We sell painted furniture for kitchens and pantries. Customers want a free-standing cabinet with glass doors that shows crockery and stores dry goods, and we have none to offer.

1. Volume: about 300 a year, in batches.
2. Place: at most 1000 mm wide, 470 mm deep measured from the wall, and 1450 mm high, everything included. The wall has a skirting board up to 18 mm thick.
3. Delivery: assembled, and carried in by two people. At most 60 kg.
4. Storage: at least four levels behind glass. Each takes 270 mm plates lying flat and jars 220 mm high. Trays 550 mm wide must go in straight.
5. Access: the upper and lower halves open separately. Kitchen aisles are narrow, so an open door may reach at most 400 mm in front of the closed doors.
6. Doors: they stay shut by themselves, open with a pull of at most 30 N, turn at least 120 degrees and can be opened in any order.
7. Load: 20 kg spread over each level and over the top. No level may sag more than 4 mm, even after years.
8. Stability: empty, it stands unaided with every door open. In use it must not go over when the top is pulled forward with 200 N, or when 300 N hangs on the outer edge of an open door. That door must survive. The owner may do simple work on the wall, but wall types vary.
9. Glass: a broken pane must not leave large shards, and must be replaceable without taking the door's frame apart.
10. Floor: it is cleaned with a damp mop. The lowest 50 mm must stand that without lasting damage.
11. Look: traditional, painted white, with dark metal fittings, to suit panelled kitchens.
12. Cost: a premium piece. Finish and life come before price, but it must stay sensible to make in batches.

The designer's answer:

## What the loads ask for

Five surfaces carry 20 kg each, about 1000 N in all. That is little for furniture timber. Three other cases are harder: a shelf that creeps for years, 300 N on the edge of an open door, and 200 N pulling the top forward.

## Getting a 550 mm tray past the doors

The halves open separately, so there are two cupboards, one above the other. Each has a 700 mm opening, 535 high, and one shelf at half height. That gives four levels.

| Doors for each cupboard | Result |
|---|---|
| One hinged door, about 696 wide | reaches some 700 into the aisle; limit 400 |
| Two sliding doors | at most half of 700 is open; the tray fails |
| Hinged pair with a 50 post between | two openings of 325; the tray fails |
| Hinged pair that meets without a post | reaches 349; about 630 clear at 90° |

The last one wins. Each door is 346.5 x 531 x 25, with gaps of 2 round it and 3 between the pair. A square closing edge would swing 1.1 past its own line, which leaves only 0.7 when both doors move together. An 8° bevel on the rear 15 of the edge cuts the 1.1 to about 0.2.

With no centre post, the doors need something to close against. A wooden stop behind the rail above each pair sets them flush and takes the slam, so the catch does not.

## A frame that keeps board off the floor

A plain box of 18 mm MDF has the fewest joints, but its sides would stand with their cut edges in mop water. Solid wood throughout would move: at 0.2 % for each 1 % of moisture and a 5 % swing, a 700 wide back changes by 7 mm. Glued in, it would split or push the doors out of square.

So four 50 x 50 mahogany posts stand on the floor pads, joined by rails 25 thick. MDF fills the wide areas. No rail is over 100 wide, so none moves more than about 1 mm. The lowest MDF is 76 above the floor. Felt pads would soak up mop water and need replacing, so the pads are ABS, which takes up next to none. They may mark soft floors.

The post size comes from its joints. Mortises 26 deep enter from two sides, centred 12.5 from the outer faces, and pass each other with about 10 of wood between. In a 40 post they would break into each other.

The 12 mm back is glued into posts and rails on all four edges and keeps the openings square.

## Shelves that must not sag for years

Loose shelves on pins would be adjustable. An 18 mm MDF shelf, 302 deep and held only at its ends, sags 5 x 200 x 759³ / (384 x 2800 x 147,000) = 2.8 mm when new. Creep that doubles this breaks the 4 mm limit.

The shelves are therefore housed and glued along the back as well as the sides, and screwed through the back. I estimate under 1 mm new and up to 3 mm with creep. The price is a fixed shelf height. The strike plates are 20 high, so a sagging shelf does not carry its catches off them.

The 9 mm bottom board can be thinner because it spans only 300, from front rail to back rail: about 0.6 mm under 20 kg, or 1.8 if creep trebles it. The top, twice as thick on the same span, sags an eighth of that.

## Stopping it from going over

A 200 N pull at 1313 high is 263 Nm. Even at the full 470 depth, with its weight in the middle, 512 N x 0.235 m rights only 120 Nm. Depth alone cannot do it, so the cabinet is strapped to the wall.

A bracket on the upper back rail and one on the wall are joined by a loop of nylon webbing 25 wide. The wall bracket goes 100 lower, so the strap tightens as soon as the back lifts, and its buckle has room between the two. Once upright, it pulls 378 behind the leading edge of the front pads, which reach forward under the plinth to lengthen that lever.

I estimate a righting moment of 91 Nm with the doors shut and 73 Nm with all four open. The strap then takes (263 − 91) / 0.378 = 455 N, or about 500 N with the doors open. A nylon ratchet tie of 540 N would be too near that, because nylon ages. Strap and brackets are therefore bought to a rating of 2 x 500 = 1000 N.

The wall bracket's bar stands 7 further forward than the cabinet's, so the strap leans 7 in 100 until the back has lifted about 2. If it did not give at all, it would act only 381 − 1257 x 7 / 100 = 293 behind the pads' edge and take 190 / 0.293 = 650 N with the doors open. The rating is still 1.5 times that. Hanging 300 N on the edge of a door at 90° asks less: 300 x (0.349 − 0.018) = 99 Nm, so at most about (99 − 73) / 0.293 = 89 N.

The buckle is a pair of steel rings, as on a helmet's chin strap. With the webbing in them they are about 15 thick, so they lie flat in the 20 gap. The tail comes back up out of them and is pulled tight from above; a bent wire lifts the outer ring to free it.

Each bracket is a steel angle 4 thick, with a slot 28 long and a bar 7 wide outside it for the webbing to go round. At 1000 N the bar is stressed to 1000 x 28 / 8 / 18.7 = 187 N/mm², and mild steel yields at about 235. The cabinet's bracket can be moved along its rail to meet a stud: it has eleven pairs of pilot holes, 55 apart. With studs up to 600 apart, one is always within 28 of a pair, and the cabinet is shifted by the rest.

## Doors that can be hung on

Two butt hinges sit 343 apart. With 300 N on the closing edge, each takes 300 x 346 / 343 = 303 N sideways. The upper door leaf is pulled 14 in front of its screws and bears on its rear edge, 7 behind them, so each of the three is drawn by 303 x 21 / 7 / 3 = 303 N. Their hold in the stile has still to be worked out. The 6 mm knuckle stands in front of the door. The post's 2 mm leaf lies in the gap, so only the door's edge needs a recess, 4 deep.

Stiles and rails are 58 wide, with a moulded lip of 10 in front of the glass. The 4 mm toughened pane laps the lip by 8.75 and has 1.25 of room all round. It is bedded in silicone and trapped by strips that are pinned, not glued, so they can be prised off.

A 20 N magnetic catch under the shelf sits at the same distance from the door's edge as the knob, so the pull at the knob is also about 20 N.

## Materials and processes at 300 a year

Batches this small suit saws, routers and jigs, with no special tooling.

| Pieces | Material | Process | What it asks of the shape |
|---|---|---|---|
| Posts | mahogany | crosscut, rout, drill | round-ended mortises, 8 wide |
| Carcass rails | mahogany | crosscut, rout, drill | round-edged tenons, 25 long |
| Door stiles and rails | mahogany | crosscut, rout; stiles drilled | rebate as wide as the moulding, so the shoulders are level |
| Crown, bead, plinth, panel borders | mahogany | mitre saw, then rout; plinth drilled | one section throughout, flat back |
| Strips, blocks, door stops | mahogany | saw; blocks and stops drilled in a jig | plain rectangles |
| Sides and back | MDF 12 | CNC router | tongues, housings and plank grooves cut from one face |
| Shelves, deck, bottom, top | MDF 18 and 9 | CNC router | notches with the cutter's radius, so the posts' inner corners are rounded to 6 |
| Knobs | brass | turn, tap, darken, lacquer | a waist that a round tool can reach |

Bought parts are panes, hinges, catches, strikes, wall brackets, strap, plastic pads, glazing silicone, washers, screws, wall plugs and pins.

## Building it square

1. Glue each side from a panel, two rails and two posts.
2. On the bench, push the shelves and deck into the back and screw them. Add the back rails and bottom board.
3. Stand the back in one side, add the front rails with their door stops already on, then the second side.
4. Screw on the corner blocks, then the top. Fit the mouldings.
5. Glue the door frames. Spray them and the carcass, then glaze the doors and fit their knobs, strikes and hinge leaves.
6. Fit pads and catches. Hang the doors by dropping in the hinge pins.
7. Screw on the cabinet's bracket. Pack the wall bracket, strap, wall screws and plugs loose.

## Check against the brief

| Need | Verdict |
|---|---|
| 1. Volume | suited to batches: stock tools and jigs only; the hours for 300 a year are not worked out |
| 2. Place | met: 900 wide (limit 1000), 1313 high (1450), 420 deep (470) with 20 left for the 18 skirting |
| 3. Mass | met: 52.3 kg (limit 60) |
| 4. Storage | met: four levels, 245 high at the lowest place, under a catch, for 220 jars; 300 deep for 270 plates; about 630 clear for 550 trays |
| 5. Access | met: 349 (limit 400) |
| 6. Doors | met by calculation: about 20 N (limit 30) and 186° (at least 120); in any order, as each edge swings only 0.2 into the gap of 3 |
| 7. Sag | to be tested: estimated at up to 3 mm with creep |
| 8. Standing with all doors open | met by estimate: 73 Nm in hand |
| 8. Pulls, strapped | to be tested: about 500 N, or 650 N if the strap does not give, on a strap, brackets and wall fixings that must hold 1000 N |
| 8. Door under 300 N | to be tested, above all the glued corners and the hinge screws |
| 9. Glass | met: toughened, so it breaks small; the pinned strips come off with the frame whole |
| 10. Damp floor | met: hard plastic pads, painted mahogany above them and no MDF below 76, where 50 is asked; the pads may mark soft floors |
| 11. Look | met in part: moulded crown and plinth, planked panels, white paint, dark brass; but the zinc strikes, seen when the doors open, must be changed to dark ones, and the screws and washers that show with them must be dark too |
| 12. Cost | not costed: labour and bought parts must be priced before release |

The weak spots come from my own choices and stay open. Unstrapped, the cabinet goes over at about 70 N at the top, or 55 N with all doors open, so safety depends on the owner fitting the strap to a sound wall. A warning must go on the cabinet, and the buyer has yet to say whether that is enough. Plasterboard alone cannot be trusted with 1000 N, so in a hollow wall the bracket must go on a stud. Two 4 x 70 screws are packed for a stud, and two 4 x 50 with 6 mm plugs for masonry. They have still to be tested in such walls for that pull. There are no levelling feet, so an uneven floor needs packing; whether to add feet, and softer pads for soft floors, is also a question for the buyer. The door stops and catches each take 12 to 13 from the height below them.

The model that follows leaves out the wall screws and plugs. No cabinet should be sold until the strap, the fixings and a door under 300 N have passed their tests.

design.py (build123d, millimetres) builds the pieces and their assembly, and ends with product, the parts list, where each made piece names the folder of its shop programs.

FILE: design.py
"""Glazed four-door cabinet: a mahogany frame with MDF boards, painted white."""

from math import atan, degrees, radians, tan

from build123d import *


# Carcass
WIDTH, DEPTH = 800, 350
POST, POST_R = 50, 6  # the inner corner is rounded to suit the boards' notches
STOCK = 25  # thickness of rails and doors
PAD, PAD_T, PAD_IN = 40, 5, 2  # hard plastic; the front pair reach out under the plinth against tipping
SILL, OPENING_H, MIDDLE_H, HEAD_H = 85, 535, 40, 100
OPENING_W, SIDE_W = WIDTH - 2 * POST, DEPTH - 2 * POST
DECK_Z = SILL + OPENING_H + MIDDLE_H
EAVES = DECK_Z + OPENING_H + HEAD_H
MIDDLES = (SILL + OPENING_H / 2, DECK_Z + OPENING_H / 2)

# Rails: the heights of their lower and upper edges
BOTTOM_RAIL = (35, SILL)  # its lower edge is behind the plinth
MIDDLE_RAIL = (DECK_Z - MIDDLE_H, DECK_Z)
HEAD_RAIL = (EAVES - HEAD_H, EAVES)
LOWER_BACK_RAIL = (55, 115)
UPPER_BACK_RAIL = (EAVES - 50, EAVES)
LOWER_SIDE_RAIL = (BOTTOM_RAIL[0], 95)
UPPER_SIDE_RAIL = HEAD_RAIL
FRONT_RAILS = (BOTTOM_RAIL, MIDDLE_RAIL, HEAD_RAIL)
BACK_RAILS = (LOWER_BACK_RAIL, UPPER_BACK_RAIL)
SIDE_RAILS = (LOWER_SIDE_RAIL, UPPER_SIDE_RAIL)
PANEL_EDGES = (LOWER_BACK_RAIL[1], UPPER_BACK_RAIL[0], LOWER_SIDE_RAIL[1], UPPER_SIDE_RAIL[0])

# Mortises, tenons, tongues and housings
JOINT, FIT = 8, 0.2  # width of mortises and grooves; room for glue
PLAY = 0.5  # at ends and edges that must not hold a joint open
SHEET_FIT = 0.6  # over a board in its housing: MDF is sold within 0.2 of its thickness
LEAD = 1.5  # chamfer that starts a tenon, a tongue or a board into its seat
TENON, MORTISE = 25, 26
SHOULDER, END_SHOULDER = 6, 12  # beside a tenon; more where the mortise is near an end
GROOVE, TONGUE = 10, 9
HOUSING, LEDGE = 4, 8  # depth in the panels for the shelves, and in the rails for the bottom
CHEEK = (STOCK - JOINT) / 2

# Boards
BOARD_T = 18
PANEL_T, BOTTOM_T = 12, 9
PANEL_Y = CHEEK + FIT / 2  # from the outside of the frame to a panel
HOUSED = PANEL_Y + PANEL_T - HOUSING  # from the outside of the frame to the floor of a housing
SHELF_Z = [z - BOARD_T / 2 for z in MIDDLES]
BOARD_Z = (SHELF_Z[0], DECK_Z - BOARD_T, SHELF_Z[1])
PLANK_W, PLANK_D = 8, 3  # the grooves that make a panel look planked
BACK_PLANKS = [101 * k for k in range(-2, 3)]  # the middle one lies behind the stiles
SIDE_PLANKS = [58 * (k - 1.5) for k in range(4)]
BACK_FIELD = UPPER_BACK_RAIL[0] - LOWER_BACK_RAIL[1]
SIDE_FIELD = UPPER_SIDE_RAIL[0] - LOWER_SIDE_RAIL[1]
OVERHANG, NOSE_R = 50, 8
BLOCK_L, BLOCK_H, BLOCK_X, BLOCK_SCREWS = 120, 27, (-270, 270), (-30, 30)

# Mouldings
CROWN_W, CROWN_H, CROWN_R, COVE_R = 39, 40, 12, 17
CROWN_FOOT_W, CROWN_FOOT_H = 7, 5
BEAD_W, BEAD_H, BEAD_Z = 20, 19, EAVES - 70
PLINTH_T, PLINTH_H, PLINTH_R, PLINTH_STEP = 20, 70, 10, 2
BORDER, BORDER_R = 8, 6  # round the side panels

# Doors
GAP, MEETING_GAP = 2, 3
DOOR_W, DOOR_H = (OPENING_W - MEETING_GAP) / 2 - GAP, OPENING_H - 2 * GAP
FRAME, MOULD, OVOLO_R, OVOLO_STEP = 58, 10, 8, 1.5
LIP = 13  # wood in front of the glass
FLAT = FRAME - MOULD
REBATE_W, REBATE_H = DOOR_W - 2 * FLAT, DOOR_H - 2 * FLAT
DOOR_TENON = (END_SHOULDER + JOINT / 2, FLAT - 5)  # the centres of its round edges
BACK_BEVEL, BACK_ANGLE = 15, 8  # on the closing edges, so that both doors swing at once
PANE_T, PANE_ROOM = 4, 1.25  # bedded in silicone and held by pinned strips
BEVEL_W, BEVEL_D = 20, 1.5
STRIP_T = STOCK - LIP - PANE_T
STOP_L, STOP_T = 100, 10  # each pair of doors shuts on a stop behind the rail above it
STOP_LAP, STOP_DROP, STOP_SCREWS = 20, 12, (-30, 30)  # on the rail, and below it

# Fittings
HINGE_L, HINGE_Z, KNUCKLE_D, KNUCKLES = 64, DOOR_H / 2 - 94, 6, 5
LEAF_W, LEAF_T, LEAF_R, PIN_D = 18, 2, 5, 3  # LEAF_W lies behind the front face
HINGE_SCREW_Y, HINGE_SCREWS = 11, (-22, 0, 22)
RECESS = KNUCKLE_D - GAP  # the post leaf lies in the gap, and the door is recessed for the rest of the hinge
AXIS_X, AXIS_Y = (OPENING_W - KNUCKLE_D) / 2, -KNUCKLE_D / 2
SWING = 180 + 2 * degrees(atan(-AXIS_Y / (WIDTH / 2 - AXIS_X)))  # the stile meets the post's corner
KNOB_D, KNOB_IN, KNOB_RISE = 30, 25, 18
KNOB_L, DOME_H, RIM_R = 28, 5, 3
BASE_D, BASE_T, NECK_D, NECK_L = 18, 2, 10, 3
THREAD_D, THREAD_L, CORE_D, CORE_L = 4, 12, 3.3, 16  # ISO M4 in the knob
KNOB_X = MEETING_GAP / 2 + KNOB_IN
CATCH_L, CATCH_W, CATCH_H, FLANGE_T, POLE = 46, 16, 13, 2.5, 1.5  # a magnetic catch for each door
CATCH_SCREW_Y, CATCH_SCREWS, CATCH_SLOT = 11, (-17, 17), 8  # it is set in its slots until the door shuts flush
STRIKE_L, STRIKE_W, STRIKE_T, STRIKE_SCREWS = 34, 20, 1.5, (-11, 11)  # high enough for a shelf that sags
CATCH_Y = STOCK + STRIKE_T
SHELF_Y = CATCH_Y + 1  # the pole plates stand proud of the shelf's edge
STRIKE_DROP = (BOARD_T + CATCH_H) / 2

# Wall restraint against tipping: a strap between a bracket on the upper back rail and one on the wall
WALL_GAP = 20  # room for a skirting board
BRACKET_Z = EAVES - 22  # the wall's bracket goes 100 lower, so the strap tightens as soon as the back lifts
BRACKET_W, BRACKET_H, BRACKET_T, BRACKET_REACH = 44, 36, 4, 17
BRACKET_SCREWS = (-6, 11)
BRACKET_X = [55 * k for k in range(-5, 6)]  # the places on the rail where it can be screwed, to meet a stud
SLOT_W, SLOT_H, BAR = 28, 4, 7  # the strap goes round the bar outside the slot
STRAP_W, STRAP_T, HEM = 25, 1.5, 16  # webbing, sewn round its rings in a hem
STRAP_L = 550  # it closes with the cabinet 150 off the wall, and its tail is pulled tight from above the top
RING_L, RING_W, RING_D = 22, 35, 4  # the two steel rings that make its buckle

# Screws and pins
PILOT_3, CLEAR_3, SINK_3 = 2.1, 3.4, 6
PILOT_4, CLEAR_4, SINK_4 = 2.8, 4.5, 8
PILOT_DEPTH, BOARD_PILOT, LONG_PILOT = 16, 14, 19  # in solid wood; in the face of a board; for the back and the bracket
BACK_SCREWS = (-250, 0, 250)
PLINTH_SCREW_Z, FRONT_SCREWS, SIDE_SCREWS = 47, (-280, 0, 280), (-75, 75)
FRONT_PINS, SIDE_PINS = (-330, -110, 110, 330), (-90, 90)
CROWN_PIN_OUT, CROWN_PIN_Z = 11, EAVES - 26
PUNCHED = 1  # every pin is sunk, filled and painted over
STILE_PINS, RAIL_PINS = (-180, -60, 60, 180), (-60, 60)
WASHER_T, WAVE_T = 0.8, 0.5  # the wave washer keeps a knob tight as the wood shrinks

CORNER, UPRIGHT = (Align.MIN, Align.MIN), (Align.CENTER, Align.MIN)
HANGING = (Align.CENTER, Align.CENTER, Align.MAX)
INWARD, OUTWARD, UPWARD = Rot(-90, 0, 0), Rot(90, 0, 0), Rot(180, 0, 0)  # screws and holes from the inner face, the outer, and below


# Carcass. Rails and panels lie along x, with y running inward from their outer face.
def tenon_span(rail):
    """The heights of the centres of a tenon's round edges, and so of its mortise's round ends."""
    under, over = (GROOVE if z in PANEL_EDGES else END_SHOULDER if z == EAVES else SHOULDER for z in rail)
    return rail[0] + under + JOINT / 2, rail[1] - over - JOINT / 2


def tenons(length, low, high):
    """Both tenons of a rail, round-edged so that they fill their mortises; length: between the shoulders."""
    with BuildPart() as part:
        with BuildSketch(Plane.YZ), Locations((STOCK / 2, (low + high) / 2)):
            SlotCenterToCenter(high - low, JOINT - FIT, rotation=90)
        extrude(amount=length / 2 + TENON, both=True)
        chamfer([edge for end in part.faces().filter_by(Axis.X) for edge in end.edges()], LEAD)
    return part.part


def post_slots(rails):
    """From, to and depth of the mortises in one face of a post, and of the groove if two rails frame a panel."""
    slots = [(low - PAD_T, high - PAD_T, MORTISE) for low, high in map(tenon_span, rails)]
    if rails != FRONT_RAILS:
        slots.append((slots[0][1], slots[1][0], GROOVE))
    return slots


def post(side, end):
    """side: -1 left, 1 right; end: -1 front, 1 back."""
    line = (POST - STOCK) / 2
    across = Plane((-side * POST / 2, end * line, 0), x_dir=(0, 0, 1), z_dir=(-side, 0, 0))
    along = Plane((side * line, -end * POST / 2, 0), x_dir=(0, 0, 1), z_dir=(0, -end, 0))
    with BuildPart() as part:
        with BuildSketch() as section:
            Rectangle(POST, POST)
            fillet(section.vertices().sort_by_distance((-side * POST, -end * POST))[0], POST_R)
        extrude(amount=EAVES - PAD_T)
        for face, rails in ((across, BACK_RAILS if end > 0 else FRONT_RAILS), (along, SIDE_RAILS)):
            for low, high, depth in post_slots(rails):
                with BuildSketch(face), Locations(((low + high) / 2, 0)):
                    SlotCenterToCenter(high - low, JOINT)
                extrude(amount=-depth, mode=Mode.SUBTRACT)
        if end < 0:
            heights = [z + h + s - PAD_T for z in MIDDLES for h in (-HINGE_Z, HINGE_Z) for s in HINGE_SCREWS]
            with Locations([Pos(-side * POST / 2, HINGE_SCREW_Y - POST / 2, z) * Rot(0, 90, 0) for z in heights]):
                Hole(PILOT_3 / 2, PILOT_DEPTH)
    return part.part


def make_left_front_post():
    return post(-1, -1)


def make_right_front_post():
    return post(1, -1)


def make_left_back_post():
    return post(-1, 1)


def make_right_back_post():
    return post(1, 1)


def rail(length, span, groove=None, ledge=False, blocks=False, stop=False, screws=()):
    """groove: the height of the edge that takes a panel; ledge, blocks, stop: what it carries; screws: for the plinth."""
    low, high = span
    with BuildPart() as part:
        with BuildSketch(Plane.YZ):
            Rectangle(STOCK, high - low, align=CORNER)
            if groove:
                with Locations((STOCK / 2, groove - low)):
                    Rectangle(JOINT, 2 * GROOVE, mode=Mode.SUBTRACT)
            if ledge:
                with Locations((STOCK - LEDGE, SILL - BOTTOM_T - low)):
                    Rectangle(LEDGE, BOTTOM_T + SHEET_FIT, align=CORNER, mode=Mode.SUBTRACT)
        extrude(amount=length / 2, both=True)
        add(tenons(length, *(z - low for z in tenon_span(span))))
        if blocks:
            with Locations([Pos(x + s, STOCK, high - low - BLOCK_H / 2) * INWARD for x in BLOCK_X for s in BLOCK_SCREWS]):
                Hole(PILOT_4 / 2, PILOT_DEPTH)
        if stop:
            with Locations([Pos(x, STOCK, STOP_LAP / 2) * INWARD for x in STOP_SCREWS]):
                Hole(PILOT_3 / 2, PILOT_DEPTH)
        if screws:
            with Locations([Pos(x, STOCK, PLINTH_SCREW_Z - low) * INWARD for x in screws]):
                CounterSinkHole(CLEAR_4 / 2, SINK_4 / 2, counter_sink_angle=90)
    return part.part


def make_head_rail():
    return rail(OPENING_W, HEAD_RAIL, blocks=True, stop=True)


def make_middle_rail():
    return rail(OPENING_W, MIDDLE_RAIL, stop=True)


def make_bottom_rail():
    return rail(OPENING_W, BOTTOM_RAIL, ledge=True, screws=FRONT_SCREWS)


def make_upper_back_rail():
    with BuildPart() as part:
        add(rail(OPENING_W, UPPER_BACK_RAIL, groove=UPPER_BACK_RAIL[0], blocks=True))
        with Locations([Pos(x, 0, BRACKET_Z + s - UPPER_BACK_RAIL[0]) * OUTWARD for x in BRACKET_X for s in BRACKET_SCREWS]):
            Hole(PILOT_4 / 2, LONG_PILOT)
    return part.part


def make_lower_back_rail():
    return rail(OPENING_W, LOWER_BACK_RAIL, groove=LOWER_BACK_RAIL[1], ledge=True)


def make_upper_side_rail():
    return rail(SIDE_W, UPPER_SIDE_RAIL, groove=UPPER_SIDE_RAIL[0])


def make_lower_side_rail():
    return rail(SIDE_W, LOWER_SIDE_RAIL, groove=LOWER_SIDE_RAIL[1], screws=SIDE_SCREWS)


def panel(width, height, foot, planks):
    """A tongue all round, and on the inner face plank grooves and three housings; foot: the height it stands at."""
    with BuildPart() as part:
        with BuildSketch(Plane.XZ), Locations((0, -TONGUE)):
            Rectangle(width + 2 * TONGUE, height + 2 * TONGUE, align=UPRIGHT)
        extrude(amount=-(JOINT - FIT))
        chamfer(part.edges().group_by(Axis.Y)[-1], LEAD)
        with BuildSketch(Plane.XZ):
            Rectangle(width - PLAY, height - FIT, align=UPRIGHT)
        extrude(amount=-PANEL_T)
        with BuildSketch(), Locations([(x, PANEL_T - PLANK_D + PLANK_W / 2) for x in planks]):
            Circle(PLANK_W / 2)
        extrude(amount=height, mode=Mode.SUBTRACT)
        with BuildSketch(Plane.XZ.offset(-PANEL_T)), Locations([(0, z - foot) for z in BOARD_Z]):
            Rectangle(width, BOARD_T + SHEET_FIT, align=UPRIGHT)
        extrude(amount=HOUSING, mode=Mode.SUBTRACT)
    return part.part


def make_back_panel():
    with BuildPart() as part:
        add(panel(OPENING_W, BACK_FIELD, LOWER_BACK_RAIL[1], BACK_PLANKS))
        with Locations([Pos(x, 0, z + BOARD_T / 2 - LOWER_BACK_RAIL[1]) * OUTWARD for z in BOARD_Z for x in BACK_SCREWS]):
            CounterSinkHole(CLEAR_3 / 2, SINK_3 / 2, counter_sink_angle=90)
    return part.part


def make_side_panel():
    return panel(SIDE_W, SIDE_FIELD, LOWER_SIDE_RAIL[1], SIDE_PLANKS)


def board(thickness, front, back, sides):
    """A board notched round the posts; its edges lie so far inside the front, back and sides of the carcass."""
    with BuildPart() as part:
        with BuildSketch():
            with Locations((0, front)):
                Rectangle(WIDTH - 2 * sides, DEPTH - front - back, align=UPRIGHT)
            with Locations((0, DEPTH / 2)), GridLocations(WIDTH, DEPTH, 2, 2):
                RectangleRounded(2 * (POST + PLAY), 2 * (POST + PLAY), POST_R, mode=Mode.SUBTRACT)
        extrude(amount=thickness)
    return part.part


def housed_board(front):
    """It is screwed home in the back panel; its upper edges are chamfered where the housings hide them."""
    with BuildPart() as part:
        add(board(BOARD_T, front, HOUSED, HOUSED + PLAY))
        upper = part.edges().group_by(Axis.Z)[-1]
        chamfer([upper.sort_by(Axis.X)[0], upper.sort_by(Axis.X)[-1], upper.sort_by(Axis.Y)[-1]], LEAD)
        with Locations([Pos(x, DEPTH - HOUSED, BOARD_T / 2) * INWARD for x in BACK_SCREWS]):
            Hole(PILOT_3 / 2, LONG_PILOT)
    return part.part


def make_shelf():
    with BuildPart() as part:
        add(housed_board(SHELF_Y))
        with Locations([(x + s, CATCH_Y + CATCH_SCREW_Y) for x in (-KNOB_X, KNOB_X) for s in CATCH_SCREWS]):
            Hole(PILOT_3 / 2, BOARD_PILOT)
    return part.part


def make_deck():
    return housed_board(STOCK)


def make_bottom_board():
    return board(BOTTOM_T, STOCK - LEDGE + PLAY, STOCK - LEDGE + PLAY, STOCK + FIT / 2)


def make_top():
    """A half-round nose between two small steps runs along the front and both ends."""
    with BuildPart() as part:
        with BuildSketch(Plane.XZ.offset(OVERHANG)), Locations((0, BOARD_T / 2)):
            SlotOverall(WIDTH + 2 * OVERHANG, 2 * NOSE_R)
            Rectangle(WIDTH + 2 * (OVERHANG - NOSE_R), BOARD_T)
        extrude(amount=-(DEPTH + OVERHANG))
        with BuildSketch(Plane.YZ), Locations((NOSE_R - OVERHANG, BOARD_T / 2)):
            Circle(NOSE_R)
            Rectangle(DEPTH + OVERHANG, BOARD_T, align=(Align.MIN, Align.CENTER))
        extrude(amount=WIDTH, both=True, mode=Mode.INTERSECT)
        with Locations([(x, y) for x in BLOCK_X for y in (1.5 * STOCK, DEPTH - 1.5 * STOCK)]):
            Hole(PILOT_4 / 2, BOARD_PILOT)
    return part.part


def make_corner_block():
    with BuildPart() as part:
        with BuildSketch(Plane.YZ):
            Rectangle(STOCK, BLOCK_H, align=CORNER)
        extrude(amount=BLOCK_L / 2, both=True)
        with Locations([Pos(x, STOCK, BLOCK_H / 2) * INWARD for x in BLOCK_SCREWS], Pos(0, STOCK / 2, 0) * UPWARD):
            CounterSinkHole(CLEAR_4 / 2, SINK_4 / 2, counter_sink_angle=90)
    return part.part


def make_door_stop():
    with BuildPart() as part:
        with BuildSketch(Plane.YZ), Locations((0, -STOP_DROP)):
            Rectangle(STOP_T, STOP_DROP + STOP_LAP, align=CORNER)
        extrude(amount=STOP_L / 2, both=True)
        with Locations([Pos(x, STOP_T, STOP_LAP / 2) * INWARD for x in STOP_SCREWS]):
            CounterSinkHole(CLEAR_3 / 2, SINK_3 / 2, counter_sink_angle=90)
    return part.part


# Mouldings stand out toward -y from the face that they are glued to.
def moulding(section, length, mitres, pilots=()):
    """length: along the carcass; mitres: the ends (-1, 1) that turn a corner."""
    with BuildPart() as part:
        extrude(Plane.YZ * section, amount=length / 2 + OVERHANG, both=True)
        for end in (-1, 1):
            split(bisect_by=Plane((end * length / 2, 0, 0), z_dir=(-end, -(end in mitres), 0)))
        if pilots:
            with Locations([Pos(x, 0, PLINTH_SCREW_Z - PAD_T) * INWARD for x in pilots]):
                Hole(PILOT_4 / 2, PILOT_DEPTH)
    return part.part


def crown_section():
    """An ogee: a round over a cove, ending in a small foot."""
    turn = (CROWN_R - CROWN_W, CROWN_FOOT_H + COVE_R - CROWN_H)
    with BuildSketch() as section:
        with Locations((-CROWN_W, turn[1])):
            Rectangle(CROWN_W, -turn[1], align=CORNER)
        fillet(section.vertices().sort_by_distance((-CROWN_W, -CROWN_H))[0], CROWN_R)
        with Locations((turn[0], turn[1] - COVE_R)):
            Rectangle(-turn[0], COVE_R, align=CORNER)
            Circle(COVE_R, mode=Mode.SUBTRACT)
        Rectangle(CROWN_FOOT_W, CROWN_H, align=(Align.MAX, Align.MAX))
    return section.sketch


def bead_section():
    with BuildSketch() as section, Locations((NOSE_R - BEAD_W, 0)):
        Rectangle(BEAD_W - NOSE_R, BEAD_H, align=(Align.MIN, Align.CENTER))
        Circle(NOSE_R)
    return section.sketch


def plinth_section():
    """A board whose upper edge is an ovolo between two steps."""
    centre = (PLINTH_STEP + PLINTH_R - PLINTH_T, PLINTH_H - PLINTH_STEP - PLINTH_R)
    with BuildSketch() as section:
        with Locations(centre):
            Circle(PLINTH_R)
        split(bisect_by=Plane.YZ, keep=Keep.BOTTOM)
        Rectangle(PLINTH_T, centre[1], align=(Align.MAX, Align.MIN))
        Rectangle(-centre[0], PLINTH_H, align=(Align.MAX, Align.MIN))
    return section.sketch


def make_front_crown():
    return moulding(crown_section(), WIDTH, (-1, 1))


def make_left_crown():
    return moulding(crown_section(), DEPTH, (1,))


def make_right_crown():
    return moulding(crown_section(), DEPTH, (-1,))


def make_front_bead():
    return moulding(bead_section(), WIDTH, (-1, 1))


def make_side_bead():
    return moulding(bead_section(), DEPTH, (1,))


def make_front_plinth():
    return moulding(plinth_section(), WIDTH, (-1, 1), FRONT_SCREWS)


def make_left_plinth():
    return moulding(plinth_section(), DEPTH, (1,), SIDE_SCREWS)


def make_right_plinth():
    return moulding(plinth_section(), DEPTH, (-1,), SIDE_SCREWS)


def border(length):
    """A quarter round, mitred into the corner between a side panel and its frame."""
    with BuildPart() as part:
        with BuildSketch(Plane.YZ) as section:
            Rectangle(BORDER, BORDER, align=(Align.MAX, Align.MIN))
            fillet(section.vertices().sort_by_distance((-BORDER, BORDER))[0], BORDER_R)
        extrude(amount=length / 2, both=True)
        for end in (-1, 1):
            split(bisect_by=Plane((end * length / 2, 0, 0), z_dir=(-end, 0, -1)))
    return part.part

def make_long_border():
    return border(SIDE_FIELD - PLAY)


def make_short_border():
    return border(SIDE_W - PLAY)


# Doors. Stiles and rails lie along x, with the front at y = 0 and z running from the outer edge to the glass.
def door_member(length, sight):
    """The moulded, rebated section; its lip is mitred back to the length that shows beside the glass."""
    with BuildPart() as part:
        with BuildSketch(Plane.YZ) as lip:
            with Locations((OVOLO_STEP, FLAT)):
                Rectangle(LIP - OVOLO_STEP, MOULD, align=CORNER)
            fillet(lip.vertices().sort_by_distance((0, FRAME))[0], OVOLO_R)
        extrude(amount=length / 2, both=True)
        for end in (-1, 1):
            split(bisect_by=Plane((end * sight / 2, 0, FRAME), z_dir=(-end, 0, -1)))
        with BuildSketch(Plane.YZ):
            Rectangle(STOCK, FLAT, align=CORNER)
        extrude(amount=length / 2, both=True)
    return part.part


def stile():
    low, high = DOOR_TENON
    with BuildPart() as part:
        add(door_member(DOOR_H, DOOR_H - 2 * FRAME))
        with BuildSketch(Plane((0, STOCK / 2, FLAT))), GridLocations(DOOR_H - low - high, 0, 2, 1):
            SlotCenterToCenter(high - low, JOINT)
        extrude(amount=-MORTISE, mode=Mode.SUBTRACT)
    return part.part

def make_hinge_stile():
    with BuildPart() as part:
        add(stile())
        with BuildSketch(), GridLocations(2 * HINGE_Z, 0, 2, 1):
            RectangleRounded(HINGE_L + PLAY, 2 * (LEAF_W + PLAY), LEAF_R)
        extrude(amount=RECESS, mode=Mode.SUBTRACT)
        with Locations([(h + s, HINGE_SCREW_Y, RECESS) for h in (-HINGE_Z, HINGE_Z) for s in HINGE_SCREWS]):
            Hole(PILOT_3 / 2, PILOT_DEPTH)
    return part.part


def closing_stile(up):
    """up: the end (-1 or 1) that is uppermost in the door."""
    with BuildPart() as part:
        add(stile())
        with BuildSketch(Plane.YZ):
            Polygon((STOCK - BACK_BEVEL, 0), (STOCK, 0), (STOCK, BACK_BEVEL * tan(radians(BACK_ANGLE))), align=None)
        extrude(amount=DOOR_H / 2, both=True, mode=Mode.SUBTRACT)
        with Locations(Pos(up * KNOB_RISE, STOCK, KNOB_IN) * INWARD):
            Hole(CLEAR_4 / 2)
        with Locations([Pos(-up * STRIKE_DROP, STOCK, KNOB_IN + s) * INWARD for s in STRIKE_SCREWS]):
            Hole(PILOT_3 / 2, PILOT_DEPTH)
    return part.part


def make_left_closing_stile():
    return closing_stile(1)


def make_right_closing_stile():
    return closing_stile(-1)


def make_door_rail():
    with BuildPart() as part:
        add(door_member(REBATE_W, DOOR_W - 2 * FRAME))
        add(tenons(REBATE_W, *DOOR_TENON))
    return part.part


def glazing_strip(length):
    with BuildPart() as part:
        with BuildSketch(Plane.YZ):
            Rectangle(STRIP_T, MOULD, align=CORNER)
        extrude(amount=length / 2, both=True)
    return part.part


def make_long_glazing_strip():
    return glazing_strip(REBATE_H - 2 * MOULD - PLAY)


def make_short_glazing_strip():
    return glazing_strip(REBATE_W - PLAY)


def knob_outline():
    """Half section, radius across and length upward: a base, a coved waist and a domed head."""
    base, neck, rim = BASE_D / 2, NECK_D / 2, KNOB_D / 2
    cove, swell = base - neck, rim - base
    under = BASE_T + 2 * cove + NECK_L
    with BuildSketch() as outline:
        with BuildLine():
            Polyline((0, KNOB_L), (0, 0), (base, 0), (base, BASE_T))
            RadiusArc((base, BASE_T), (neck, BASE_T + cove), cove)
            Line((neck, BASE_T + cove), (neck, under - cove))
            RadiusArc((neck, under - cove), (base, under), cove)
            RadiusArc((base, under), (rim, under + swell), -swell)
            Line((rim, under + swell), (rim, KNOB_L - DOME_H))
            TangentArc((0, KNOB_L), (rim, KNOB_L - DOME_H), tangent=(1, 0))
        make_face()
        fillet(outline.vertices().sort_by_distance((rim, KNOB_L))[0], RIM_R)
    return outline.sketch


def make_knob():
    with BuildPart() as part:
        revolve(Plane.XZ * knob_outline(), Axis.Z)
        Hole(THREAD_D / 2, THREAD_L)
        Hole(CORE_D / 2, CORE_L)
    return part.part


# Bought parts
def make_pane():
    width, height = REBATE_W - 2 * PANE_ROOM, REBATE_H - 2 * PANE_ROOM
    with BuildPart() as part:
        with BuildSketch(Plane.XZ):
            Rectangle(width - 2 * BEVEL_W, height - 2 * BEVEL_W)
        for depth in (BEVEL_D, PANE_T):
            with BuildSketch(Plane.XZ.offset(-depth)):
                Rectangle(width, height)
        loft(ruled=True)
    return part.part


def make_glazing_bed():
    """Silicone that fills the rebate round the pane and under its bevel."""
    with BuildPart() as part:
        with BuildSketch(Plane.XZ):
            Rectangle(REBATE_W, REBATE_H)
            Rectangle(REBATE_W - 2 * MOULD, REBATE_H - 2 * MOULD, mode=Mode.SUBTRACT)
        extrude(amount=-PANE_T)
        add(make_pane(), mode=Mode.SUBTRACT)
    return part.part


def leaf(side, knuckles):
    """One leaf of the shut hinge, whose axis is z; side: 1 toward the post, -1 toward the door."""
    r, pitch = KNUCKLE_D / 2, HINGE_L / KNUCKLES
    face = Plane.YZ.offset(side * (r - LEAF_T))
    with BuildPart() as part:
        with BuildSketch(face) as plate:
            with Locations((r + FIT, 0)):
                Rectangle(LEAF_W - FIT, HINGE_L, align=(Align.MIN, Align.CENTER))
            fillet(plate.vertices().group_by(Axis.X)[-1], LEAF_R)
        extrude(amount=side * LEAF_T)
        for k in knuckles:
            with BuildSketch(Plane.XY.offset(k * pitch)):
                Circle(r)
                with Locations((side * (r - LEAF_T / 2), 0)):
                    Rectangle(LEAF_T, KNUCKLE_D, align=UPRIGHT)
                Circle(PIN_D / 2, mode=Mode.SUBTRACT)
            extrude(amount=(pitch - FIT * (side < 0)) / 2, both=True)
        with Locations(leaf_screws(side)):
            CounterSinkHole(1.6, 3, counter_sink_angle=90)
    return part.part


def leaf_screws(side):
    return [Pos(side * (KNUCKLE_D / 2 - LEAF_T), HINGE_SCREW_Y - AXIS_Y, z) * Rot(0, -90 * side, 0) for z in HINGE_SCREWS]


def make_post_leaf():
    return leaf(1, (-2, 0, 2))


def make_door_leaf():
    return leaf(-1, (-1, 1))


def make_hinge_pin():
    with BuildPart() as part:
        Cylinder(PIN_D / 2 - 0.03, HINGE_L)
        with Locations((0, 0, HINGE_L / 2 + 0.5)):
            Cylinder(KNUCKLE_D / 2 - 0.5, 1)
    return part.part


def make_catch():
    """A flanged housing that hangs under z = 0; two pole plates stand out of it to y = 0."""
    with BuildPart() as part:
        with BuildSketch(), Locations((0, POLE)):
            RectangleRounded(CATCH_L, CATCH_W, 2, align=UPRIGHT)
        extrude(amount=-FLANGE_T)
        with BuildSketch(), Locations((0, POLE)):
            Rectangle(25, CATCH_W, align=UPRIGHT)
        extrude(amount=-CATCH_H)
        with BuildSketch(Plane.XZ), Locations((0, -CATCH_H / 2)), GridLocations(0, 6, 1, 2):
            Rectangle(21, POLE)
        extrude(amount=-POLE)
        with BuildSketch(), Locations([(x, CATCH_SCREW_Y) for x in CATCH_SCREWS]):
            SlotOverall(CATCH_SLOT, 3.2, rotation=90)
        extrude(amount=-FLANGE_T, mode=Mode.SUBTRACT)
    return part.part


def make_strike():
    with BuildPart() as part:
        with BuildSketch():
            RectangleRounded(STRIKE_L, STRIKE_W, 2)
        extrude(amount=STRIKE_T)
        with Locations([(x, 0, STRIKE_T) for x in STRIKE_SCREWS]):
            CounterSinkHole(1.6, 3, counter_sink_angle=90)
    return part.part


def make_bracket():
    """An angle: one leg is screwed to the face y = 0, the other stands out at its foot with a slot for the strap."""
    with BuildPart() as part:
        with BuildSketch(Plane.XZ):
            Rectangle(BRACKET_W, BRACKET_H)
        extrude(amount=BRACKET_T)
        with BuildSketch(Plane.XY.offset(-BRACKET_H / 2)) as leg:
            Rectangle(BRACKET_W, BRACKET_REACH, align=(Align.CENTER, Align.MAX))
            fillet(leg.vertices().group_by(Axis.Y)[0], BRACKET_T)
            with Locations((0, BAR - BRACKET_REACH)):
                Rectangle(SLOT_W, SLOT_H, align=UPRIGHT, mode=Mode.SUBTRACT)
        extrude(amount=BRACKET_T)
        with Locations([Pos(0, -BRACKET_T, s) * OUTWARD for s in BRACKET_SCREWS]):
            Hole(CLEAR_4 / 2)
    return part.part


def make_strap():
    """Open, as it is supplied: a band along x, with two steel rings sewn into its end."""
    with BuildPart() as part:
        with BuildSketch() as band:
            Rectangle(STRAP_L - RING_L, STRAP_W, align=(Align.MIN, Align.CENTER))
            fillet(band.vertices().group_by(Axis.X)[-1], STRAP_W / 3)
        extrude(amount=STRAP_T)
        for k in (0, 1):
            with BuildSketch(Plane.XY.offset(STRAP_T + k * (RING_D + PLAY))), Locations((-RING_L / 2, 0)):
                RectangleRounded(RING_L, RING_W, RING_D)
                Rectangle(RING_L - 2 * RING_D, RING_W - 2 * RING_D, mode=Mode.SUBTRACT)
            extrude(amount=RING_D)
        with BuildSketch(), Locations((-RING_D - STRAP_T, 0)):
            Rectangle(HEM, STRAP_W, align=(Align.MIN, Align.CENTER))
        extrude(amount=2 * (STRAP_T + RING_D) + PLAY)
    return part.part


def make_pad():
    with BuildPart() as part:
        Box(PAD, PAD, PAD_T, align=HANGING)
    return part.part


def make_wood_screw(d, length):
    with BuildPart() as part:
        with BuildSketch(Plane.XZ):
            Polygon((0, 0), (0, -length), (0.1, -length), (d / 2, 1.2 * d - length), (d / 2, -d / 2), (d, 0), align=None)
        revolve(axis=Axis.Z)
    return part.part


def make_pan_screw(d, length):
    with BuildPart() as part:
        Cylinder(d, 0.78 * d, align=(Align.CENTER, Align.CENTER, Align.MIN))
        fillet(part.edges().sort_by(Axis.Z)[-1], 0.4 * d)
        Cylinder(d / 2, length, align=HANGING)
    return part.part


def make_washer(thickness):
    with BuildPart() as part:
        with BuildSketch():
            Circle(4.5)
            Circle(2.15, mode=Mode.SUBTRACT)
        extrude(amount=thickness)
    return part.part


def make_brad(length):
    with BuildPart() as part:
        with BuildSketch(Plane.XZ):
            Polygon((0, 0), (0, -length), (0.1, -length), (0.6, 1.5 - length), (0.6, -1), (1, -1), (1, 0), align=None)
        revolve(axis=Axis.Z)
    return part.part


def edges_of(centre, width, height, turns):
    """Places on the edges of an upright frame, with z pointing at its centre: 0 bottom, 90 left, 180 top, 270 right."""
    return [centre * Rot(0, turn, 0) * Pos(0, 0, -(width if turn % 180 else height) / 2) for turn in turns]


if __name__ == "__main__":
    # The four outer faces of the carcass: x runs along each, y inward
    front, back = Location(), Location((0, DEPTH, 0), (0, 0, 180))
    left, right = sides = [Location((s * WIDTH / 2, DEPTH / 2, 0), (0, 0, 90 * s)) for s in (-1, 1)]
    posts = [Pos(s * (WIDTH - POST) / 2, y, PAD_T) for y in (POST / 2, DEPTH - POST / 2) for s in (-1, 1)]
    pads = [Pos(s * (WIDTH - POST) / 2, PAD_IN - PLINTH_T + PAD / 2, PAD_T) for s in (-1, 1)] + posts[2:]
    fields = [wall * Pos(0, PANEL_Y, LOWER_SIDE_RAIL[1] + SIDE_FIELD / 2) for wall in sides]
    blocks = [wall * Pos(x, STOCK, EAVES - BLOCK_H) for wall in (front, back) for x in BLOCK_X]
    plinth_screws = [front * Pos(x) for x in FRONT_SCREWS] + [wall * Pos(x) for wall in sides for x in SIDE_SCREWS]
    door_stops = [Pos(0, STOCK, z) for z in (MIDDLE_RAIL[0], HEAD_RAIL[0])]
    bracket = back * Pos(Z=BRACKET_Z)
    wall_kit = Pos(-STRAP_L / 2, DEPTH + WALL_GAP / 2, 0)  # supplied loose, it lies behind the cabinet
    pins = [front * Pos(x) for x in FRONT_PINS] + [wall * Pos(x) for wall in sides for x in SIDE_PINS]

    # The doors: lower left, lower right, upper left, upper right; in each, x points to its hinges
    hands = [(s, z) for z in MIDDLES for s in (-1, 1)]
    doors = [Location((s * (DOOR_W + MEETING_GAP) / 2, 0, z), (0, 90 - 90 * s, 0)) for s, z in hands]
    stiles = [p for door in doors for p in edges_of(door, DOOR_W, DOOR_H, (90, 270))]
    rails = [p for door in doors for p in edges_of(door, DOOR_W, DOOR_H, (0, 180))]
    axes = [(s, Pos(s * AXIS_X, AXIS_Y, z + h)) for s, z in hands for h in (-HINGE_Z, HINGE_Z)]
    hinges = [axis * Rot(0, 90 - 90 * s, 0) for s, axis in axes]
    knobs = [Pos(s * KNOB_X, 0, z + KNOB_RISE) * INWARD for s, z in hands]
    strikes = [Pos(s * KNOB_X, STOCK, z - STRIKE_DROP) * INWARD for s, z in hands]
    catches = [Pos(s * KNOB_X, CATCH_Y, z - BOARD_T / 2) for s, z in hands]
    strip, strip_pin = Pos(0, LIP + PANE_T, FLAT), Pos(0, STOCK - STRIP_T / 2, FRAME - PUNCHED)

    def copies(piece, places):
        return [place * piece for place in places]

    screw_3, long_screw_3, screw_4 = make_wood_screw(3, 16), make_wood_screw(3, 25), make_wood_screw(4, 40)
    assembly = Compound(children=[
        posts[0] * make_left_front_post(),  # Left front post-1
        posts[1] * make_right_front_post(),  # Right front post-1
        posts[2] * make_left_back_post(),  # Left back post-1
        posts[3] * make_right_back_post(),  # Right back post-1
        front * Pos(Z=HEAD_RAIL[0]) * make_head_rail(),  # Head rail-1
        front * Pos(Z=MIDDLE_RAIL[0]) * make_middle_rail(),  # Middle rail-1
        front * Pos(Z=BOTTOM_RAIL[0]) * make_bottom_rail(),  # Bottom rail-1
        back * Pos(Z=UPPER_BACK_RAIL[0]) * make_upper_back_rail(),  # Upper back rail-1
        back * Pos(Z=LOWER_BACK_RAIL[0]) * make_lower_back_rail(),  # Lower back rail-1
        *copies(make_upper_side_rail(), [p * Pos(Z=UPPER_SIDE_RAIL[0]) for p in sides]),  # Upper side rail
        *copies(make_lower_side_rail(), [p * Pos(Z=LOWER_SIDE_RAIL[0]) for p in sides]),  # Lower side rail
        *copies(make_side_panel(), [p * Pos(0, PANEL_Y, LOWER_SIDE_RAIL[1]) for p in sides]),  # Side panel
        back * Pos(0, PANEL_Y, LOWER_BACK_RAIL[1]) * make_back_panel(),  # Back panel-1
        *copies(make_shelf(), [Pos(Z=z) for z in SHELF_Z]),  # Shelf
        Pos(Z=DECK_Z - BOARD_T) * make_deck(),  # Deck-1
        Pos(Z=SILL - BOTTOM_T) * make_bottom_board(),  # Bottom board-1
        Pos(Z=EAVES) * make_top(),  # Top-1
        *copies(make_corner_block(), blocks),  # Corner block
        *copies(make_door_stop(), door_stops),  # Door stop
        front * Pos(Z=EAVES) * make_front_crown(),  # Front crown-1
        left * Pos(Z=EAVES) * make_left_crown(),  # Left crown-1
        right * Pos(Z=EAVES) * make_right_crown(),  # Right crown-1
        front * Pos(Z=BEAD_Z) * make_front_bead(),  # Front bead-1
        *copies(make_side_bead(), [left * Pos(Z=BEAD_Z), right * Pos(Z=BEAD_Z) * Rot(0, 180, 0)]),  # Side bead
        front * Pos(Z=PAD_T) * make_front_plinth(),  # Front plinth-1
        left * Pos(Z=PAD_T) * make_left_plinth(),  # Left plinth-1
        right * Pos(Z=PAD_T) * make_right_plinth(),  # Right plinth-1
        *copies(make_long_border(), [p for f in fields for p in edges_of(f, SIDE_W, SIDE_FIELD, (90, 270))]),  # Long border
        *copies(make_short_border(), [p for f in fields for p in edges_of(f, SIDE_W, SIDE_FIELD, (0, 180))]),  # Short border
        *copies(make_pad(), pads),  # Pad
        *copies(screw_4, [p * Pos(x, STOCK, BLOCK_H / 2) * INWARD for p in blocks for x in BLOCK_SCREWS]),  # Block screw
        *copies(screw_4, [p * Pos(0, STOCK / 2, 0) * UPWARD for p in blocks]),  # Top screw
        *copies(screw_4, [p * Pos(0, STOCK, PLINTH_SCREW_Z) * INWARD for p in plinth_screws]),  # Plinth screw
        *copies(long_screw_3, [back * Pos(x, PANEL_Y, z + BOARD_T / 2) * OUTWARD for z in BOARD_Z for x in BACK_SCREWS]),  # Back screw
        *copies(long_screw_3, [p * Pos(x, STOP_T, STOP_LAP / 2) * INWARD for p in door_stops for x in STOP_SCREWS]),  # Stop screw
        *copies(make_brad(30), [p * Pos(0, -CROWN_PIN_OUT, CROWN_PIN_Z) * OUTWARD for p in pins]),  # Crown nail
        *copies(make_brad(30), [p * Pos(0, PUNCHED - BEAD_W, BEAD_Z) * OUTWARD for p in pins]),  # Bead nail
        *copies(make_hinge_stile(), stiles[1::2]),  # Hinge stile
        *copies(make_left_closing_stile(), stiles[0::4]),  # Left closing stile
        *copies(make_right_closing_stile(), stiles[2::4]),  # Right closing stile
        *copies(make_door_rail(), rails),  # Door rail
        *copies(make_glazing_bed(), [p * Pos(Y=LIP) for p in doors]),  # Glazing bed
        *copies(make_pane(), [p * Pos(Y=LIP) for p in doors]),  # Pane
        *copies(make_long_glazing_strip(), [p * strip for p in stiles]),  # Long glazing strip
        *copies(make_short_glazing_strip(), [p * strip for p in rails]),  # Short glazing strip
        *copies(make_brad(25), [p * strip_pin * Pos(x) for p in stiles for x in STILE_PINS]),  # Stile nail
        *copies(make_brad(25), [p * strip_pin * Pos(x) for p in rails for x in RAIL_PINS]),  # Rail nail
        *copies(make_post_leaf(), hinges),  # Post leaf
        *copies(make_door_leaf(), hinges),  # Door leaf
        *copies(make_hinge_pin(), [axis for s, axis in axes]),  # Hinge pin
        *copies(screw_3, [p * s for p in hinges for s in leaf_screws(1)]),  # Post leaf screw
        *copies(screw_3, [p * s for p in hinges for s in leaf_screws(-1)]),  # Door leaf screw
        *copies(make_knob(), [p * UPWARD for p in knobs]),  # Knob
        *copies(make_washer(WASHER_T), [p * Pos(Z=STOCK) for p in knobs]),  # Washer
        *copies(make_washer(WAVE_T), [p * Pos(Z=STOCK + WASHER_T) for p in knobs]),  # Wave washer
        *copies(make_pan_screw(THREAD_D, 35), [p * Pos(Z=STOCK + WASHER_T + WAVE_T) for p in knobs]),  # Knob screw
        *copies(make_strike(), strikes),  # Strike
        *copies(screw_3, [p * Pos(x, 0, STRIKE_T) for p in strikes for x in STRIKE_SCREWS]),  # Strike screw
        *copies(make_catch(), catches),  # Catch
        *copies(make_pan_screw(3, 16), [p * Pos(x, CATCH_SCREW_Y, -FLANGE_T) * UPWARD for p in catches for x in CATCH_SCREWS]),  # Catch screw
        bracket * make_bracket(),  # Cabinet bracket-1
        *copies(make_pan_screw(4, 20), [bracket * Pos(0, -BRACKET_T, s) * OUTWARD for s in BRACKET_SCREWS]),  # Bracket screw
        wall_kit * Pos(STRAP_L + BRACKET_W / 2, (WALL_GAP - BRACKET_H) / 2, 0) * INWARD * make_bracket(),  # Wall bracket-1
        wall_kit * Pos(Y=(WALL_GAP - RING_W) / 2) * make_strap(),  # Strap-1
    ])

    def some(name, count, batch=0):
        """The names of count copies of a piece, after batch earlier lots of as many."""
        return [f"{name}-{batch * count + k + 1}" for k in range(count)]

    def put(names, way, travel):
        return {"put": names, "from": way, "travel": travel}

    def glued(these, those):
        return [[a, b, "glue"] for a in these for b in those]

    def pan_screw(d, length):
        thread = {"male": True, "d": d, "pitch": -0.45 * d, "from": [0, 0, 0], "to": [0, 0, -length]}
        return {"bought": f"pan-head wood screw {d} x {length}", "material": "steel", "finish": "zinc steel", "threads": [thread]}

    def painted(material, names):
        return {n: {"folder": n.lower().replace(" ", "_"), "material": material, "finish": "#f4f4f1 paint"} for n in names}

    LEFT, RIGHT, FRONT, BACK, BELOW, ABOVE = [-1, 0, 0], [1, 0, 0], [0, -1, 0], [0, 1, 0], [0, 0, -1], [0, 0, 1]
    front_rails, back_rails = ["Head rail-1", "Middle rail-1", "Bottom rail-1"], ["Upper back rail-1", "Lower back rail-1"]
    boards = ["Shelf-1", "Deck-1", "Shelf-2"]
    joins = [
        *glued(["Back panel-1"], back_rails + boards),
        *glued(["Middle rail-1"], ["Deck-1", "Door stop-1"]),
        *glued(["Bottom board-1"], ["Bottom rail-1", "Lower back rail-1"]),
        *glued(["Head rail-1"], ["Top-1", "Front crown-1", "Front bead-1", "Door stop-2", *some("Corner block", 2)]),
        *glued(["Upper back rail-1"], ["Top-1", *some("Corner block", 2, 1)]),
        *glued(["Top-1"], ["Front crown-1", "Left crown-1", "Right crown-1", *some("Corner block", 4)]),
        *glued(["Front plinth-1"], ["Bottom rail-1", "Left front post-1", "Right front post-1", *some("Pad", 2)]),
    ]

    # The back is built on the bench, where every joint is pushed straight home and screws hold the boards square
    back_steps = [
        {"put": ["Back panel-1"]}, put(boards, FRONT, 10), put(some("Back screw", 9), BACK, 30),
        put(["Upper back rail-1"], ABOVE, 15), put(["Lower back rail-1"], BELOW, 15), put(["Bottom board-1"], FRONT, 15),
    ]
    stop_groups = [
        {"group": name.lower(), "steps": [{"put": [f"{name}-1"]}, put([f"Door stop-{i + 1}"], BACK, 10), put(some("Stop screw", 2, i), BACK, 30)]}
        for i, name in enumerate(("Middle rail", "Head rail"))
    ]
    side_steps, trim_steps = [], []

    for i, (hand, out, inward) in enumerate((("Left", LEFT, RIGHT), ("Right", RIGHT, LEFT))):
        fore, aft, side = f"{hand} front post-1", f"{hand} back post-1", f"Side panel-{i + 1}"
        upper, lower = f"Upper side rail-{i + 1}", f"Lower side rail-{i + 1}"
        crown, bead, plinth = f"{hand} crown-1", f"Side bead-{i + 1}", f"{hand} plinth-1"
        joins += [
            *glued([fore], [*front_rails, upper, lower, side, plinth, f"Pad-{i + 1}"]),
            *glued([aft], [*back_rails, upper, lower, side, plinth, "Back panel-1", f"Pad-{i + 3}"]),
            *glued([side], [upper, lower, *boards, *some("Long border", 2, i), *some("Short border", 2, i)]),
            *glued([upper], ["Top-1", crown, bead]),
            *glued([lower], ["Bottom board-1", plinth]),
            *[[a, f"Front {b}-1", "glue"] for a, b in ((crown, "crown"), (bead, "bead"), (plinth, "plinth"))],
        ]
        side_steps.append([{"put": [side]}, put([upper], ABOVE, 15), put([lower], BELOW, 15), put([fore], FRONT, 30), put([aft], BACK, 30)])
        trim_steps += [
            put([crown, bead, plinth], out, 50),
            put(some("Crown nail", 2, i + 2) + some("Bead nail", 2, i + 2), out, 40),
            put(some("Plinth screw", 7)[3 + 2 * i:5 + 2 * i], inward, 45),
            put(some("Long border", 2, i), out, 20),
            put(some("Short border", 2, i), out, 20),
        ]

    bodies, joints, stops, door_steps = {"carcass": []}, [], [], []
    for i, (s, z) in enumerate(hands):
        name = f"{('lower', 'upper')[i // 2]} {('left', 'right')[i % 2]} door"
        hand, out, inward = ("Left", LEFT, RIGHT) if s < 0 else ("Right", RIGHT, LEFT)
        hinged, closing, cross = f"Hinge stile-{i + 1}", f"{hand} closing stile-{i // 2 + 1}", some("Door rail", 2, i)
        bed, pane, strike = f"Glazing bed-{i + 1}", f"Pane-{i + 1}", f"Strike-{i + 1}"
        steps = [
            {"put": [hinged]}, put(cross, inward, 40), put([closing], inward, 40),
            {"put": [bed], "in_place": "poured"},
            put([pane], BACK, 20),
            put(some("Short glazing strip", 2, i), BACK, 15), put(some("Long glazing strip", 2, i), BACK, 15),
            put(some("Stile nail", 4, 2 * i), out, 30), put(some("Stile nail", 4, 2 * i + 1), inward, 30),
            put(some("Rail nail", 2, 2 * i), [0, 0, s], 30), put(some("Rail nail", 2, 2 * i + 1), [0, 0, -s], 30),
            put([f"Knob-{i + 1}"], FRONT, 10), put([f"Washer-{i + 1}", strike], BACK, 10), put([f"Wave washer-{i + 1}"], BACK, 10),
            put([f"Knob screw-{i + 1}", *some("Strike screw", 2, i)], BACK, 40),
            put(some("Door leaf", 2, i), out, 15), put(some("Door leaf screw", 6, i), out, 20),
        ]
        bodies[name] = [copy for step in steps for copy in step["put"]]
        joins += glued([hinged, closing], cross)
        pivot = {"at": [s * AXIS_X, AXIS_Y, z], "axis": [0, 0, s]}
        # The magnet holds the door shut only; open, it stays because its axis is plumb
        joints.append({"name": name, "type": "hinge", "on": "carcass", "moves": name, **pivot,
                       "range": [0, round(SWING, 1)], "holds_by": [f"Catch-{i + 1}", strike]})
        stops += [{"joint": name, "at": 0, "between": [closing, f"Door stop-{i // 2 + 1}"]},
                  {"joint": name, "at": round(SWING, 1), "between": [hinged, f"{hand} front post-1"]}]
        door_steps += [
            put(some("Post leaf", 2, i), FRONT, 40),
            {"put": some("Post leaf screw", 6, i), "path": [[-30 * s, 0, 0], [0, -40, 0]]},
            {"group": name, "steps": steps},
            {**put([f"@{name}"], FRONT, 60), "turn": {**pivot, "angle": 90}},
            put(some("Hinge pin", 2, i), ABOVE, HINGE_L + 2),
        ]

    antique = {"material": "brass", "finish": "#352e29 paint"}  # the brass is darkened and lacquered
    hinge = "loose-pin butt hinge 64 x 42 x 2, antiqued brass"
    product = {
        "name": "Glazed four-door cabinet",
        "yearly": 300,
        "pieces": {
            **painted("mahogany", [
                "Left front post", "Right front post", "Left back post", "Right back post", "Head rail", "Middle rail",
                "Bottom rail", "Upper back rail", "Lower back rail", "Upper side rail", "Lower side rail", "Corner block",
                "Front crown", "Left crown", "Right crown", "Front bead", "Side bead", "Front plinth", "Left plinth",
                "Right plinth", "Long border", "Short border", "Hinge stile", "Left closing stile", "Right closing stile",
                "Door rail", "Long glazing strip", "Short glazing strip", "Door stop"]),
            **painted("MDF", ["Side panel", "Back panel", "Shelf", "Deck", "Bottom board", "Top"]),
            "Knob": {"folder": "knob", "material": "brass C360", "finish": antique["finish"]},
            "Pane": {"bought": "toughened bevelled glass pane 248 x 432.5 x 4", "material": "glass", "finish": "clear"},
            "Glazing bed": {"bought": "clear glazing silicone", "material": "silicone", "finish": "clear"},
            **{n: {"bought": hinge, **antique} for n in ("Post leaf", "Door leaf", "Hinge pin")},
            "Catch": {"bought": "magnetic cabinet catch, 20 N", "material": "ABS", "finish": "white plastic", "grams": 15},
            "Strike": {"bought": "strike plate for a magnetic catch", "material": "steel", "finish": "zinc steel"},
            "Pad": {"bought": "self-adhesive ABS pad 40 x 40 x 5", "material": "ABS", "finish": "white plastic"},
            "Knob screw": {"bought": "ISO7045 M4x35"},
            "Washer": {"bought": "ISO7089 M4"},
            "Wave washer": {"bought": "DIN137 M4"},
            **{n: {"bought": "WOOD 4x40"} for n in ("Block screw", "Top screw", "Plinth screw")},
            **{n: {"bought": "WOOD 3x16"} for n in ("Post leaf screw", "Door leaf screw", "Strike screw")},
            **{n: {"bought": "WOOD 3x25"} for n in ("Back screw", "Stop screw")},
            "Catch screw": pan_screw(3, 16),
            "Bracket screw": pan_screw(4, 20),
            **{n: {"bought": "slotted anti-tip angle 44 x 36 x 17 x 4 for 25 webbing, 1000 N", "material": "steel", "finish": "zinc steel"}
               for n in ("Cabinet bracket", "Wall bracket")},
            "Strap": {"bought": "nylon webbing strap 550 x 25 x 1.5 with two steel rings, 1000 N", "material": "PA6",
                      "finish": "white plastic", "grams": 43},
            **{n: {"bought": "brad nail 1.2 x 30", "material": "steel"} for n in ("Crown nail", "Bead nail")},
            **{n: {"bought": "brad nail 1.2 x 25", "material": "steel"} for n in ("Stile nail", "Rail nail")},
        },
        "bodies": bodies,
        "joins": joins,
        "joints": joints,
        "stops": stops,
        "beside": ["Wall bracket-1", "Strap-1"],
        "order": [
            *side_steps[0],
            {"group": "back", "steps": back_steps}, put(["@back"], RIGHT, 40),
            *stop_groups,
            *[{"put": [name], "path": [[30, 0, 0], [0, -40, 0]]} for name in ("Bottom rail-1", "@middle rail", "@head rail")],
            {"group": "right side", "steps": side_steps[1]}, put(["@right side"], RIGHT, 60),
            put(some("Corner block", 4), ABOVE, 30),
            put(some("Block screw", 4), BACK, 45), put(some("Block screw", 4, 1), FRONT, 45),
            put(["Top-1"], ABOVE, 20), {"put": some("Top screw", 4), "path": [[0, 0, -150], [0, -DEPTH, 0]]},
            put(["Front crown-1", "Front bead-1", "Front plinth-1"], FRONT, 60),
            put(some("Crown nail", 4) + some("Bead nail", 4), FRONT, 40), put(some("Plinth screw", 3), BACK, 45),
            *trim_steps,
            put(some("Pad", 4), BELOW, 10),  # the carcass is sprayed before this step, and each door before it is glazed
            put(some("Catch", 4), BELOW, 10), put(some("Catch screw", 8), BELOW, 20),
            *door_steps,
            put(["Cabinet bracket-1"], BACK, 10), put(some("Bracket screw", 2), BACK, 25),
            # Packed loose, the strap open: the owner screws the bracket to the bare wall, with two screws that suit it,
            # then brings the cabinet up and closes the strap through both slots from above
            put(["Wall bracket-1", "Strap-1"], BACK, 30),
        ],
        "show": [
            {"move": {"upper left door": 110, "upper right door": 110}, "seconds": 1.5},
            {"move": {"lower left door": 110, "lower right door": 110}, "seconds": 1.5},
            {"move": {"upper left door": 0, "upper right door": 0}, "seconds": 1.5},
            {"move": {"lower left door": 0, "lower right door": 0}, "seconds": 1.5},
        ],
        "carries": [{"on": [*boards, "Bottom board-1", "Top-1"], "newtons": 1000}],  # 20 kg on each of the five
        "spec": {
            "size": [WIDTH + 2 * OVERHANG, OVERHANG + DEPTH + WALL_GAP, EAVES + BOARD_T],
            "grams": 52300,
            "loads": [
                {"on": "Cabinet bracket-1", "newtons": 460, "way": BELOW},  # the strap's pull, once upright, when the top is pulled forward with 200 N
                # On one of the four like doors, with the strap fixed: weight hung on it, a pull on its knob, a push past fully open
                {"on": "Left closing stile-2", "newtons": 300, "way": BELOW},
                {"on": "Knob-3", "newtons": 150, "way": FRONT},
                {"joint": "upper left door", "newtons": 60},
            ],
        },
    }
